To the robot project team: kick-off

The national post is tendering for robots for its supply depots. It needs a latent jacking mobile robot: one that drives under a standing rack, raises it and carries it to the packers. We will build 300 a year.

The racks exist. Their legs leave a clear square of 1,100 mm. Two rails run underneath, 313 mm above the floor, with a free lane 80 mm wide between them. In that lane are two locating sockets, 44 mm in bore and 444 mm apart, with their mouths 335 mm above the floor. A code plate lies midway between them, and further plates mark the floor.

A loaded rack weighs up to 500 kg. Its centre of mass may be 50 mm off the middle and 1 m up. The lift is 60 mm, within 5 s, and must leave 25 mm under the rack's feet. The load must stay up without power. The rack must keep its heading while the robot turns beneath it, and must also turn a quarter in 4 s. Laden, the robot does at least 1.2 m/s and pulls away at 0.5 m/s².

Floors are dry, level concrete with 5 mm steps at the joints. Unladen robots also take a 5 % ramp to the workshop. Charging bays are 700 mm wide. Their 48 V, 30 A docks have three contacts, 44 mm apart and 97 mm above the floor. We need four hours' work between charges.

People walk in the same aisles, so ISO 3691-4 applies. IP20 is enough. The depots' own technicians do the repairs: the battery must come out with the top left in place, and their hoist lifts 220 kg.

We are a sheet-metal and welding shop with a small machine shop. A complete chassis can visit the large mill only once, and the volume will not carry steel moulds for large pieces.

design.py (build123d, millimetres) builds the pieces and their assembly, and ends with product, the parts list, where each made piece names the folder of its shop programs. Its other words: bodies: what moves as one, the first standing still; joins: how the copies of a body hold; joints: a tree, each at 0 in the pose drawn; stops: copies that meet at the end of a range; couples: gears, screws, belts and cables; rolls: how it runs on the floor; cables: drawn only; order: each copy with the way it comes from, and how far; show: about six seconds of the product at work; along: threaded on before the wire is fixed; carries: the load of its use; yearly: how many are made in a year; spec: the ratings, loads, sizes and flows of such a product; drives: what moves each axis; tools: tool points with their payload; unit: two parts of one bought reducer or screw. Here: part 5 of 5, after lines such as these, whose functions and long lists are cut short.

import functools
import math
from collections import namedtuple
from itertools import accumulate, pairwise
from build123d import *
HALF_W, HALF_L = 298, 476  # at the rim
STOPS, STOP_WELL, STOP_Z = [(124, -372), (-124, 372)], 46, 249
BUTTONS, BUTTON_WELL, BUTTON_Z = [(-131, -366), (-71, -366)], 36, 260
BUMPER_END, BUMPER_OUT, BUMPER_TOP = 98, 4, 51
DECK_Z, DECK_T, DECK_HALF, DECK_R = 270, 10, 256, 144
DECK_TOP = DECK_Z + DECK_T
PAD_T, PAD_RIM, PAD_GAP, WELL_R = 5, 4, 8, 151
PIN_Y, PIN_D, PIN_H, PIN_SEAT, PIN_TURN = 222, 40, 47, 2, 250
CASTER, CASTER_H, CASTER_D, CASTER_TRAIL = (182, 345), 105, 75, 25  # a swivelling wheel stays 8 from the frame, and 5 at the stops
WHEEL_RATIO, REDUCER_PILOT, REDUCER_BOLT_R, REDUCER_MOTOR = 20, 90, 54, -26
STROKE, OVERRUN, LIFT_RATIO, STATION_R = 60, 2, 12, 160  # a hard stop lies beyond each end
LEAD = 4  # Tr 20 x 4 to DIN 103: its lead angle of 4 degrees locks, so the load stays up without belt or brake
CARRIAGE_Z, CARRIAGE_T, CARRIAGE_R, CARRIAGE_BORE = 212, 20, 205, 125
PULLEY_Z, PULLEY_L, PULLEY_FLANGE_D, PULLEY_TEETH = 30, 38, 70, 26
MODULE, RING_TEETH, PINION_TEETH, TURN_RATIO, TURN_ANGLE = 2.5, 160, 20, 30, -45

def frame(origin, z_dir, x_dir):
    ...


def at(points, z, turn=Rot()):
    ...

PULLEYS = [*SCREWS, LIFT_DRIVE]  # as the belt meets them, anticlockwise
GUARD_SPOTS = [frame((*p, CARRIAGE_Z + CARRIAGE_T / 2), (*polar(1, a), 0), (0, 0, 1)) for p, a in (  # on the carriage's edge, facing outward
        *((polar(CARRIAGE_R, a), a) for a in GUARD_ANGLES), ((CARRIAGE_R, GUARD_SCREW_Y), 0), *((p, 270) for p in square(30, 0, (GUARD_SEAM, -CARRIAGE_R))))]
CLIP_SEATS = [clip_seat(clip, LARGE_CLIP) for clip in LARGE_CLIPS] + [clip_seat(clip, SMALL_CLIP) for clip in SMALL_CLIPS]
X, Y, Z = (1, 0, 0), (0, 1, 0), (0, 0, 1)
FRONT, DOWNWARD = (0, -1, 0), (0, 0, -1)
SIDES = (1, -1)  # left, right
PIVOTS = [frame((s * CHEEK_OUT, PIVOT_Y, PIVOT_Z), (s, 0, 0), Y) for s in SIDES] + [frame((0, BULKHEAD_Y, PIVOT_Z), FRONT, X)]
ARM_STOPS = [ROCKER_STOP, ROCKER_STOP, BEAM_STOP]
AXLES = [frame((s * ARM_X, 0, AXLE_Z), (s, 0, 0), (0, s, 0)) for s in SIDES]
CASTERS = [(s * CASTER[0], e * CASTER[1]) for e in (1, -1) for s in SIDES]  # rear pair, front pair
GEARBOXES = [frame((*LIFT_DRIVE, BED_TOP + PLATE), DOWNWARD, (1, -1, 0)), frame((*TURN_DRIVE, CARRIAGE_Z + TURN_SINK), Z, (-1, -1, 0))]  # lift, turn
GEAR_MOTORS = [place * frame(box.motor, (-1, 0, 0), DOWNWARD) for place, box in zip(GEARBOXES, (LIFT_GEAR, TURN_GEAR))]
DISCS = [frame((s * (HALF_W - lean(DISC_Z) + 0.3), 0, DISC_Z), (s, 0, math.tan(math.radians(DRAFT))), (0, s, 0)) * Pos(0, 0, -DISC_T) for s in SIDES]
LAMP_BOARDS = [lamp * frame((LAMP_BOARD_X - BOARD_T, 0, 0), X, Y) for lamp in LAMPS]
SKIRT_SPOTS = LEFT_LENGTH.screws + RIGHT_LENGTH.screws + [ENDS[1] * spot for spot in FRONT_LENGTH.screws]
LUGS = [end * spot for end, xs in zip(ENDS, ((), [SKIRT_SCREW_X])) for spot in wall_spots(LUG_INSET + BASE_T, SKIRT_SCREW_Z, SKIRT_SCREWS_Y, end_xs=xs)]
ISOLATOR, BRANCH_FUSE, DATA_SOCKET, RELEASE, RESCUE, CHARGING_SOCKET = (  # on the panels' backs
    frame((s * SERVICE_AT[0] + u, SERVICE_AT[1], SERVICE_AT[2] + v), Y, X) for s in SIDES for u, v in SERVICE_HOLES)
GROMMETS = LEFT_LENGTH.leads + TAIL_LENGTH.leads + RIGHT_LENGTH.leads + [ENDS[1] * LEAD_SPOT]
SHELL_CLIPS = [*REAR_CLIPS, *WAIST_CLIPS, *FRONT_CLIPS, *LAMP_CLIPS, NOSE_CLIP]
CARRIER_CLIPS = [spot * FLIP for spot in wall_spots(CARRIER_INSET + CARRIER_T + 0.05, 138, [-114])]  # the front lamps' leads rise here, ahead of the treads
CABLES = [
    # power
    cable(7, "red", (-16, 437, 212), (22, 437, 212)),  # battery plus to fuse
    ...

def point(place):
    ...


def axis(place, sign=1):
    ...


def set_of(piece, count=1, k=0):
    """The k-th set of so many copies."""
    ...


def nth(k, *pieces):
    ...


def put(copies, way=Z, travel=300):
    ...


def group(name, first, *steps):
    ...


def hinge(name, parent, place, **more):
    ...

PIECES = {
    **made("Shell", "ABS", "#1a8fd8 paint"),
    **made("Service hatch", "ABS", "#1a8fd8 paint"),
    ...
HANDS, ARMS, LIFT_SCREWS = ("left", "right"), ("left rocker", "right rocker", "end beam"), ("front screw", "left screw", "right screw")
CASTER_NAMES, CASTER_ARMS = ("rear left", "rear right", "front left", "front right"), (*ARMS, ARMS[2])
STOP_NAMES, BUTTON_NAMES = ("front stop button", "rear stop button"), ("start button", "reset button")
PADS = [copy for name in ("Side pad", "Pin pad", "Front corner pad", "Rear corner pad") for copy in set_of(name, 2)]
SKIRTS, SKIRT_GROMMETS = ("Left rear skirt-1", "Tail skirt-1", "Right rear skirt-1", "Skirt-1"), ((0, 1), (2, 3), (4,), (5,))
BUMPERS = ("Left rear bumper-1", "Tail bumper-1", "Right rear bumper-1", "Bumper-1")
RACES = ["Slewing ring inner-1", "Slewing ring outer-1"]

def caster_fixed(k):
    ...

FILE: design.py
BODIES = {
    "frame": ["Base plate-1"],
    **{ARMS[k]: nth(k, "Rocker", "Pivot boss", "Inner bush", "Outer bush", "Wheel reducer case", "Wheel motor") + caster_fixed(k)
       + set_of("Reducer screw", 6, k) + set_of("Wheel motor screw", 4, k) for k in range(2)},
    "end beam": ["End beam-1"] + nth(2, "Pivot boss", "Inner bush", "Outer bush") + caster_fixed(2) + caster_fixed(3),
    **{f"{hand} wheel": nth(k, "Wheel hub", "Tread", "Wheel reducer output") + set_of("Wheel screw", 8, k) for k, hand in enumerate(HANDS)},
    **{f"{hand} rotor": nth(k, "Wheel rotor", "Wheel reducer input") for k, hand in enumerate(HANDS)},
    **{f"{name} swivel": nth(k, "Caster fork") for k, name in enumerate(CASTER_NAMES)},
    **{f"{name} caster": nth(k, "Caster wheels") for k, name in enumerate(CASTER_NAMES)},
    **{name: nth(k, "Lead screw", "Bearing inner ring", "Locknut", "Screw pulley", "End washer", "End screw") + nth(k + 3, "Bearing inner ring") for k, name in enumerate(LIFT_SCREWS)},
    "drive pulley": ["Lift gearbox output-1", "Drive pulley-1", "End washer-4", "End screw-4"],
    "lift rotor": ["Lift rotor-1", "Lift gearbox input-1"],
    "carriage": ["Carriage-1", "Ring guard-1", "Pinion lid-1", *set_of("Dowel", 2), "Slewing ring inner-1", "Turn gearbox case-1", "Turn motor-1", "Home sensor-1",
            "Sensor nut-5", "Flag screw-1", *set_of("Motor screw", 4, 1), "Loop hanger-1", *set_of("Loop screw", 2), "Small P-clip-4", "Clip screw-7"]
    + [copy for piece, count in (("Lead nut", 3), ("Nut sleeve", 3), ("Nut screw", 18), ("Ball bush", 3), ("Guide sleeve", 3), ("Bush screw", 12),
            ("Carriage screw", 24), ("Turn gearbox screw", 4), ("Race screw", 12), ("Guard screw", len(GUARD_SPOTS))) for copy in set_of(piece, count)],
    "deck": ["Deck-1", "Slewing ring outer-1", "Window-1", "Window bezel-1", *PADS, *set_of("Dowel", 2, 1), *set_of("Deck screw", 8), *set_of("Locating pin", 2),
            *set_of("Pin screw", 2), *set_of("Window screw", 4)],
    "pinion": ["Pinion-1", "Turn gearbox output-1", "End washer-5", "End screw-5"],
    "turn rotor": ["Turn rotor-1", "Turn gearbox input-1"],
    **{name: nth(k, "Stop button head") for k, name in enumerate(STOP_NAMES)},
    **{name: nth(k, "Push button cap") for k, name in enumerate(BUTTON_NAMES)},
    "isolator": ["Isolator knob-1"],
    "brake release": ["Brake release cap-1"],
}

JOINTS = [
    *[hinge(name, "frame", place, range=[-swing, swing], holds_by="load") for name, place, (_, swing) in zip(ARMS, PIVOTS, ARM_STOPS)],  # they swing freely, and the floor under their wheels sets them
    *[hinge(f"{hand} {part}", f"{hand} rocker", place) for hand, place in zip(HANDS, AXLES) for part in ("wheel", "rotor")],
    *[hinge(f"{name} swivel", arm, place) for name, arm, place in zip(CASTER_NAMES, CASTER_ARMS, at(CASTERS, CASTER_H))],
    *[hinge(f"{name} caster", f"{name} swivel", frame((x, y + CASTER_TRAIL, CASTER_D / 2), X, Y)) for name, (x, y) in zip(CASTER_NAMES, CASTERS)],
    {"name": "lift", "type": "slide", "on": "frame", "moves": "carriage", "at": [0, 0, CARRIAGE_Z], "axis": list(Z), "range": [-OVERRUN, STROKE + OVERRUN]},
    {"name": "turntable", "type": "hinge", "on": "carriage", "moves": "deck", "at": [0, 0, DECK_Z], "axis": list(Z), "after": {"lift": STROKE}},
    *[hinge(name, "frame", place) for name, place in zip((*LIFT_SCREWS, "drive pulley"), at(PULLEYS, PULLEY_Z))],
    hinge("lift rotor", "frame", GEAR_MOTORS[0]),
    hinge("pinion", "carriage", GEARBOXES[1]),
    hinge("turn rotor", "carriage", GEAR_MOTORS[1]),
    *[{"name": name, "type": "slide", "on": "frame", "moves": name, "at": [*p, STOP_Z], "axis": list(DOWNWARD), "range": [0, 5]} for name, p in zip(STOP_NAMES, STOPS)],
    *[{"name": name, "type": "slide", "on": "frame", "moves": name, "at": [*p, BUTTON_Z], "axis": list(DOWNWARD), "range": [0, 3]} for name, p in zip(BUTTON_NAMES, BUTTONS)],
    hinge("isolator", "frame", ISOLATOR, range=[0, 90], holds_by=["Isolator body-1", "Isolator knob-1"]),
    {"name": "brake release", "type": "slide", "on": "frame", "moves": "brake release", "at": point(RELEASE), "axis": list(FRONT), "range": [0, 3]},
]

JOINS = [
    # MIG fillet welds
    *[[copy, "Base plate-1", "weld"] for copy in (*set_of("Cheek", 2), *set_of("Cross tube", 2), "Bulkhead-1", "Battery cradle-1", *set_of("Skirt lug", len(LUGS)), *set_of("Corner bar", 4))],
    *[[copy, "Bed-1", "weld"] for copy in (*set_of("Cheek", 2), *set_of("Cross tube", 2), "Bulkhead-1", "Tension lug-1")],
    *[[tube, cheek, "weld"] for tube in set_of("Cross tube", 2) for cheek in set_of("Cheek", 2)],
    *[[*nth(k, "Bracket pad", "Cheek"), "weld"] for k in range(2)],
    *[[*nth(k, "Pivot boss"), arm, "weld"] for k, arm in enumerate(("Rocker-1", "Rocker-2", "End beam-1"))],
    *[[*nth(k, "Caster shelf"), arm, "weld"] for k, arm in enumerate(("Rocker-1", "Rocker-2", "End beam-1", "End beam-1"))],
    ["Tail skirt-1", "Battery gate-1", "weld"],
    ["Pinion lid-1", "Ring guard-1", "weld"],  # TIG, from below
    # fits, clips and the moulded treads
    *[[*nth(k, bush, "Pivot boss"), "press"] for k in range(3) for bush in ("Inner bush", "Outer bush")],
    *[[*nth(k, "Tread", "Wheel hub"), "overmould"] for k in range(2)],
    *[[pin, race, "press"] for k, race in enumerate(RACES) for pin in set_of("Dowel", 2, k)],
    *[[*nth(k, "Rim clip"), SKIRTS[n], "snap"] for k, n in enumerate((0, 0, 2, 2, 3, 3, 3, 3))],
    *[[*nth(k, "Grommet"), skirt, "snap"] for skirt, grommets in zip(SKIRTS, SKIRT_GROMMETS) for k in grommets],
    *[[module, "Rail-1", "snap"] for module in ("Converter-1", "Safety relay-1")],
    # elastic polyurethane adhesive, or the piece's own adhesive back
    *[[copy, "Deck-1", "glue"] for copy in PADS],
    *[[copy, "Shell-1", "glue"] for copy in ("Trim carrier-1", *set_of("Side disc", 2), *set_of("Lamp lens", 4), *set_of("Rim clip", 8))],
    *[[copy, "Trim carrier-1", "glue"] for copy in set_of("Nose rest", 4)],
    *[[*nth(k, piece, "Side disc"), "glue"] for k in range(2) for piece in ("Ring lens", "Ring board")],
    *[[bumper, skirt, "glue"] for bumper, skirt in zip(BUMPERS, SKIRTS)],
    *[[*nth(k, "Cable duct", "Shell bracket"), "glue"] for k in range(2)],
    *[[*nth(k, "Loom clip"), host, "glue"] for k, host in enumerate(("Battery cradle-1", "Electrics tray-1", *["Trim carrier-1"] * 2, *["Shell-1"] * len(SHELL_CLIPS)))],
    ["Slot trim-1", "Trim carrier-1", "glue"], ["Foam pad-1", "Battery strap-1", "glue"], ["Cross duct-1", "Battery strap-1", "glue"], ["Foam pad-2", "Battery gate-1", "glue"],
]


def caster_steps(k):
    return [put(nth(k, "Caster plate", "Caster fork", "Caster wheels"), DOWNWARD, 120),
            *[{"put": set_of("Caster screw", 2, 2 * k + n), "path": [[0, 0, -17], [side * 20, 0, 0], [0, 0, -100]]} for n, side in enumerate((-1, 1))]]


def arm_steps(k):
    """Builds a rocker or the beam and hangs it on its pivot; its casters follow from below, through the base."""
    out, inward, plate = axis(PIVOTS[k]), axis(PIVOTS[k], -1), ("Rocker-1", "Rocker-2", "End beam-1")[k]
    casters = [k] if k < 2 else [2, 3]
    steps = [put(nth(k, "Pivot boss"), out, 60), put([f"Caster shelf-{c + 1}" for c in casters], DOWNWARD, 80), put(nth(k, "Inner bush"), inward, 40),
            put(nth(k, "Outer bush"), out, 40)]
    if k < 2:
        steps += [
            put(nth(k, "Wheel reducer case", "Wheel reducer input", "Wheel reducer output"), inward, 160), put(set_of("Reducer screw", 6, k), out, 90),
            put(nth(k, "Wheel motor", "Wheel rotor"), inward, 80), put(set_of("Wheel motor screw", 4, k), inward, 180),
            group(f"wheel {k + 1}", nth(k, "Wheel hub"), {"put": nth(k, "Tread"), "in_place": "poured"}),  # it is injection moulded onto the hub
            put(f"@wheel {k + 1}", out, 90), put(set_of("Wheel screw", 8, k), out, 50),
        ]
    return [
        put(nth(k, "Thrust washer"), out, 160), group(ARMS[k], plate, *steps), put(f"@{ARMS[k]}", out),
        put(nth(k, "Pivot washer"), out, 160), put(nth(k, "Pivot nut"), out, 160),
        group(f"stop {k + 1}", nth(k, "Stop spacer"), put(nth(k, "Stop bush"), inward, 30)), put(f"@stop {k + 1}", out, 160), put(nth(k, "Stop screw"), out, 180),
        *[step for c in casters for step in caster_steps(c)],
    ]


def station_steps(k):
    """Builds one screw jack and one guide, and stands them on the bed."""
    bearings = [nth(n, "Bearing inner ring", "Bearing outer ring") for n in (k, k + 3)]
    return [
        group(f"jack {k + 1}", nth(k, "Lead screw", "Lead nut"), put(nth(k, "Nut sleeve"), Z, 120), put(set_of("Nut screw", 6, k), DOWNWARD, 120),
              *[put(copies, DOWNWARD, 90) for copies in (nth(k, "Bearing cap"), *bearings, nth(k, "Locknut"), nth(k, "Bearing block"))]),
        put(f"@jack {k + 1}"), put(set_of("Block screw", 4, k)),
        group(f"post {k + 1}", nth(k, "Guide foot"), put(nth(k, "Guide post"), Z, 40), put(nth(k, "Post screw"), DOWNWARD, 40)),
        put(f"@post {k + 1}"), put(set_of("Foot screw", 4, k)),
        group(f"guide {k + 1}", nth(k, "Ball bush"), put(nth(k, "Guide sleeve"), Z, 70), put(set_of("Bush screw", 4, k), DOWNWARD, 30)),
        put(f"@guide {k + 1}"), put(nth(k, "Stop disc")), put(nth(k, "Stop disc screw")),
    ]


def gear_motor(k, name):
    back = axis(GEAR_MOTORS[k], -1)
    return group(f"{name} drive", [f"{name} gearbox {part}-1" for part in ("case", "input", "output")], put([f"{name} motor-1", f"{name} rotor-1"], back, 60),
            put(set_of("Motor screw", 4, k), back, 160))


def trim_steps(k):
    """Gives a skirt its grommets and its bumper."""
    return [*[put(nth(n, "Grommet"), axis(GROMMETS[n], -1), 20) for n in SKIRT_GROMMETS[k]], put(BUMPERS[k], Y if k < 3 else FRONT, 400)]


def clip_steps(k, clip):
    """A P-clip and its screw, the k-th of all."""
    return [put(clip, axis(CLIP_SEATS[k]), 30), put(nth(k, "Clip screw"), axis(CLIP_SEATS[k]), 30)]


def lamp_steps(k):
    out, inward = axis(LAMP_BOARDS[k]), axis(LAMP_BOARDS[k], -1)
    return [put(nth(k, "Lamp lens"), out, 60), {"put": nth(k, "Lamp board"), "path": [[20 * v for v in inward], [0, 0, -120]]}, put(set_of("Lamp screw", 2, k), inward, 30)]


ORDER = [
    {"put": ["Base plate-1"]}, put(set_of("Cross tube", 2)), put(set_of("Cheek", 2)), put("Bed-1"), put("Bulkhead-1"),
    put("Tension lug-1"), put(set_of("Skirt lug", len(LUGS)) + set_of("Corner bar", 4)), put("Battery cradle-1"), put(set_of("Bracket pad", 2)),
    *[step for k in range(3) for step in ({"put": nth(k, "Pivot pin"), "path": [[100 * v for v in axis(PIVOTS[k], -1)], [0, 0, 200]]},
            put(set_of("Pivot screw", 3, k), axis(PIVOTS[k], -1), 40))],
    put(set_of("Shell bracket", 2)), *[put(set_of("Shell bracket screw", 4, k) + nth(k, "Cable duct"), (s, 0, 0), 100) for k, s in enumerate(SIDES)],
    *[step for k in range(3) for step in arm_steps(k)],
    *[step for k in range(3) for step in station_steps(k)],
    put("Flag screw-1", Y, 60), gear_motor(0, "Lift"), group("lift unit", "Lift mount-1", put("@Lift drive", Z, 60), put(set_of("Lift gearbox screw", 4), DOWNWARD, 60)),
    put("@lift unit"), put(set_of("Mount screw", 3)), put("Draw screw-1", FRONT, 24),
    group("cameras", "Camera bracket-1", put(set_of("Camera", 2), FRONT, 60), put(set_of("Camera screw", 4), Y, 80)),
    group("limits", "Sensor bracket-1", put(set_of("Limit sensor", 2), Y, 80), put(set_of("Sensor nut", 2), Y, 60), put(set_of("Sensor nut", 2, 1), FRONT, 40)),
    put("@cameras"), put("@limits"), put(set_of("Bracket screw", 4)),
    put(set_of("Cable post", 5)), put(set_of("Large P-clip", 3) + set_of("Small P-clip", 2)), put(set_of("Clip screw", 5)),
    group("loop stand", "Loop stand-1", *clip_steps(7, "Small P-clip-5")), put("@loop stand"), put(set_of("Loop screw", 2, 1)),
    gear_motor(1, "Turn"),
    group("carriage", "Carriage-1", put("@Turn drive", DOWNWARD, 80), put(set_of("Turn gearbox screw", 4), Z, 60), put("Pinion-1", Z, 60),
            put("End washer-5", Z, 20), put("End screw-5", Z, 30),
          put("Home sensor-1", Z, 70), put("Sensor nut-5", Z, 50),
          put("Loop hanger-1", DOWNWARD, 100), put(set_of("Loop screw", 2), DOWNWARD, 100), *clip_steps(6, "Small P-clip-4"),
          group("guard", "Ring guard-1", put("Pinion lid-1", Z, 20)), put("@guard", Z, 90), *[put(nth(k, "Guard screw"), axis(spot), 20) for k, spot in enumerate(GUARD_SPOTS)]),
    put("@carriage"), put(set_of("Carriage screw", 24)),
    # Each race lies on the anvil as its own dowels go in, so the balls take none of the force.
    group("slewing ring", RACES, put(set_of("Dowel", 2), DOWNWARD, 30), put(set_of("Dowel", 2, 1), Z, 30)), put("@slewing ring"), put(set_of("Race screw", 12)),
    # The carriage keeps the three screws in step. Their pulleys go up through the hatch with the slack belt between their flanges, and the one-flanged drive pulley goes up into it.
    group("belt", set_of("Screw pulley", 3), {"put": ["Belt-1"], "in_place": "threaded"}), put("@belt", DOWNWARD, 80),
    put(set_of("End washer", 3), DOWNWARD, 40), put(set_of("End screw", 3), DOWNWARD, 40),
    put("Drive pulley-1", DOWNWARD, 80), put("End washer-4", DOWNWARD, 40), put("End screw-4", DOWNWARD, 40),
    put(set_of("Cover post", 4), DOWNWARD, 60), put("Belt cover-1", DOWNWARD, 20), put(set_of("Cover screw", 4), DOWNWARD, 20),
    put(["Heat plate-1", "Loom clip-1", *set_of("Contactor", 2)]), *[put(nth(k, "Servo drive", "Terminal block")) for k in range(4)], put(set_of("Drive screw", 8)),
    put(set_of("Busbar", 2), Y, 150), put(set_of("Busbar lug", 2), Y, 150), put(set_of("Busbar screw", 8), Y, 150), put("Busbar hood-1", Y, 150),
    put(set_of("Service bracket", 2)), put(set_of("Service screw", 4)),
    put(["Branch fuse holder-1", "Rescue socket-1", "Charging socket-1", "Data socket-1"], Y, 80), put(["Brake release body-1", "Brake release cap-1"], Y, 80),
    *[{"put": copies, "path": [[0, -back, 0], [0, 0, 150]]} for copies, back in ((["Branch fuse nut-1"], 40), (["Rescue socket nut-1"], 25), (["Charging socket nut-1"], 25),
            (["Data socket nut-1"], 25), (["Brake release nut-1"], 30), (["Isolator body-1", "Isolator knob-1"], 26))],
    put("Isolator nut-1", Y, 80), put(set_of("Switchgear screw", 6)),
    group("strap", "Battery strap-1", put("Foam pad-1", DOWNWARD, 100), put("Cross duct-1", Z, 20)), put("@strap"), put(set_of("Strap screw", 2)),
    group("scanner", "Scanner bracket-1", put("Scanner-1", Z, 20), put(set_of("Scanner screw", 4), DOWNWARD, 100)),
    put("@scanner", FRONT, 120), put(set_of("Tray post", 4)), put(set_of("Bracket screw", 2, 2)),
    group("scan tray", "Scan tray-1", put(set_of("Scan wall", 2), Z, 20), put(set_of("Wall screw", 4), DOWNWARD, 20)),
    put("@scan tray"), put(set_of("Tray screw", 4)),
    group("electrics", "Electrics tray-1", put(["Rail-1", "Controller-1", "Speaker-1", *set_of("Standoff", 6), *set_of("Socket post", 2)], Z, 60),
          put("Shell socket-1", Z, 60), put(set_of("Socket screw", 2), Z, 60),
          put([*set_of("Rail screw", 2), *set_of("Controller screw", 2), *set_of("Speaker screw", 4)], Z, 60),
          put(set_of("Antenna", 2), FRONT, 140), put(["Converter-1", "Safety relay-1"], Z, 80), put("Loom clip-2", DOWNWARD, 30), *clip_steps(5, "Small P-clip-3")),
    put("@electrics"), put(set_of("Wall screw", 4, 1)), put("Interface board-1"), put(set_of("Board screw", 6)),
    *[step for k, way in ((0, Y), (2, Y), (3, FRONT)) for step in (group(f"skirt {k + 1}", SKIRTS[k], *trim_steps(k)), put(f"@skirt {k + 1}", way, 500))],
    *[put(nth(k, "Skirt screw"), axis(spot), 40) for k, spot in enumerate(SKIRT_SPOTS)],

    group("shell", "Shell-1", put("Trim carrier-1", DOWNWARD, 200), put("Slot trim-1", FRONT, 400), put(set_of("Nose rest", 4), DOWNWARD, 200), put(set_of("Rim clip", 8), DOWNWARD, 80),
          *[step for k in range(4) for step in lamp_steps(k)],
          *[step for k, disc in enumerate(DISCS) for step in (group(f"disc {k + 1}", nth(k, "Side disc"), put(nth(k, "Ring lens"), axis(disc), 20),
                  put(nth(k, "Ring board"), axis(disc, -1), 20)), put(f"@disc {k + 1}", axis(disc), 40))],
          *[put(nth(k, *pieces), Z, 80) for k in range(2) for pieces in (("Stop button body", "Stop button head"), ("Push button body", "Push button cap"))],
          put([*set_of("Stop button nut", 2), *set_of("Push button nut", 2)], DOWNWARD, 240), put(set_of("Stop button contacts", 2), DOWNWARD, 240),
          put("Shell plug-1", DOWNWARD, 240), put(set_of("Plug screw", 2), Z, 30),
          *[{"put": nth(k, "Loom clip"), "path": [[30 * v for v in axis(clip)], [0, 0, -260]]} for k, clip in enumerate(CARRIER_CLIPS + SHELL_CLIPS, 2)]),
    put("@shell"), put(set_of("Shell screw", 6), Z, 60),
    put("Deck-1", Z, 60), put(set_of("Deck screw", 8), Z, 60),
    put([*PADS, "Window-1", *set_of("Locating pin", 2)], Z, 60), put("Window bezel-1", Z, 60), put([*set_of("Pin screw", 2), *set_of("Window screw", 4)], Z, 90),
    # The battery goes in last and comes out first, from behind, with deck and shell in place: four screws free the hatch, and two the gate.
    group("battery", "Battery-1", put(["Fuse holder-1", "Charge fuse holder-1"], Y, 40), put(set_of("Fuse screw", 4), Y, 50)), put("@battery", Y, 300),
    group("charging contacts", "Charge block-1", put(set_of("Charge pad", 3), Y, 20), put(set_of("Charge pad screw", 6), Y, 30),
          put(set_of("Charge lug", 3), FRONT, 40), put(set_of("Charge lug screw", 3), FRONT, 40)),
    group("gate", "Battery gate-1", put("Tail skirt-1", Y, 20), *trim_steps(1), put("@charging contacts", Y, 60), put(set_of("Charge block screw", 4), FRONT, 30),
          put("Foam pad-2", FRONT, 20), put(set_of("Hatch post", 4), Y, 60)),
    put("@gate", Y, 80), put(set_of("Gate screw", 2), Z, 260), put("Service hatch-1", Y, 80), put(set_of("Hatch screw", 4), Y, 30),
]

product = {
    "name": "Latent jacking mobile robot",
    "yearly": 300,
    "pieces": PIECES,
    "bodies": BODIES,
    "joins": JOINS,
    "joints": JOINTS,
    "stops": [
        {"joint": "lift", "at": -OVERRUN, "between": ["Ball bush-1", "Guide foot-1"]},
        {"joint": "lift", "at": STROKE + OVERRUN, "between": ["Ball bush-1", "Stop disc-1"]},
        *[{"joint": name, "at": way * ARM_STOPS[k][1], "between": [plate, *nth(k, "Stop bush")]}
          for k, (name, plate) in enumerate(zip(ARMS, ("Rocker-1", "Rocker-2", "End beam-1"))) for way in (-1, 1)],
    ],
    "couples": [
        *[{"follows": f"{hand} rotor", "drive": f"{hand} wheel", "ratio": WHEEL_RATIO, "between": nth(k, "Wheel reducer input", "Wheel reducer output"),
                "unit": True} for k, hand in enumerate(HANDS)],
        {"follows": "front screw", "drive": "lift", "ratio": -360 / LEAD, "between": ["Lead screw-1", "Lead nut-1"], "unit": True},
        {"follows": "drive pulley", "drive": "front screw", "between": ["Drive pulley-1", "Screw pulley-1"], "belt": "Belt-1"},
        *[{"follows": LIFT_SCREWS[k], "drive": "drive pulley", "between": [*nth(k, "Screw pulley"), "Drive pulley-1"], "belt": "Belt-1"} for k in (1, 2)],
        {"follows": "lift rotor", "drive": "drive pulley", "ratio": LIFT_RATIO, "between": ["Lift gearbox input-1", "Lift gearbox output-1"], "unit": True},
        {"follows": "pinion", "drive": "turntable", "ratio": -RING_TEETH / PINION_TEETH, "between": ["Pinion-1", "Slewing ring outer-1"]},
        {"follows": "turn rotor", "drive": "pinion", "ratio": TURN_RATIO, "between": ["Turn gearbox input-1", "Turn gearbox output-1"], "unit": True},
    ],
    "drives": [
        *[{"joint": f"{hand} wheel", "by": nth(k, "Wheel motor", "Wheel rotor"), "rated": 43, "peak": 110, "speed": 900, "brake": True} for k, hand in enumerate(HANDS)],
        # The screws pass 36 %: the full load takes 9.5 of the gearbox's 13.7 N m and pulls the belt with 290 N, or 460 with a hoist's service factor of 1.6, of the 620 that it may carry for good.
        # The peak is the drive's limit of 18 A, which pulls it with 680 N for the moment of a jam.
        {"joint": "lift", "by": ["Lift motor-1", "Lift rotor-1"], "rated": 7000, "peak": 12000, "speed": 15, "brake": True},
        # The motor gives 260 N m at the deck. Its brake puts 38 N m and 1600 N on the gearbox's shaft, and the peak, which is the drive's limit of 18 A, 50 N m and 2130 N.
        {"joint": "turntable", "by": ["Turn motor-1", "Turn rotor-1"], "rated": 250, "peak": 400, "speed": 45, "brake": True},
    ],
    "tools": [{"on": "Deck-1", "at": [0, 0, DECK_TOP + PAD_T], "payload_kg": 500}],
    "carries": [{"on": PADS, "newtons": 4900}],
    "rolls": {"along": list(FRONT), "wheels": [[f"{hand} wheel", *nth(k, "Tread")] for k, hand in enumerate(HANDS)] + [[f"{name} caster",
            *nth(k, "Caster wheels")] for k, name in enumerate(CASTER_NAMES)]},
    "cables": CABLES,
    "order": ORDER,
    "show": [
        {"move": {"roll": 400}, "seconds": 1.5},
        {"move": {"lift": STROKE}, "seconds": 1.5},
        {"move": {"turntable": 90}, "seconds": 2},
        {"move": {"roll": 0}, "seconds": 1.2},
        {"move": {"lift": 0}, "seconds": 1.2},
    ],
    "spec": {"size": [601, 2 * (HALF_L + BUMPER_OUT), DECK_TOP + PIN_H], "volts": 48,
             "ip": 20,  # as it stands on the floor: the underside is open at the wheels and the camera
             "grams": 190000},
}
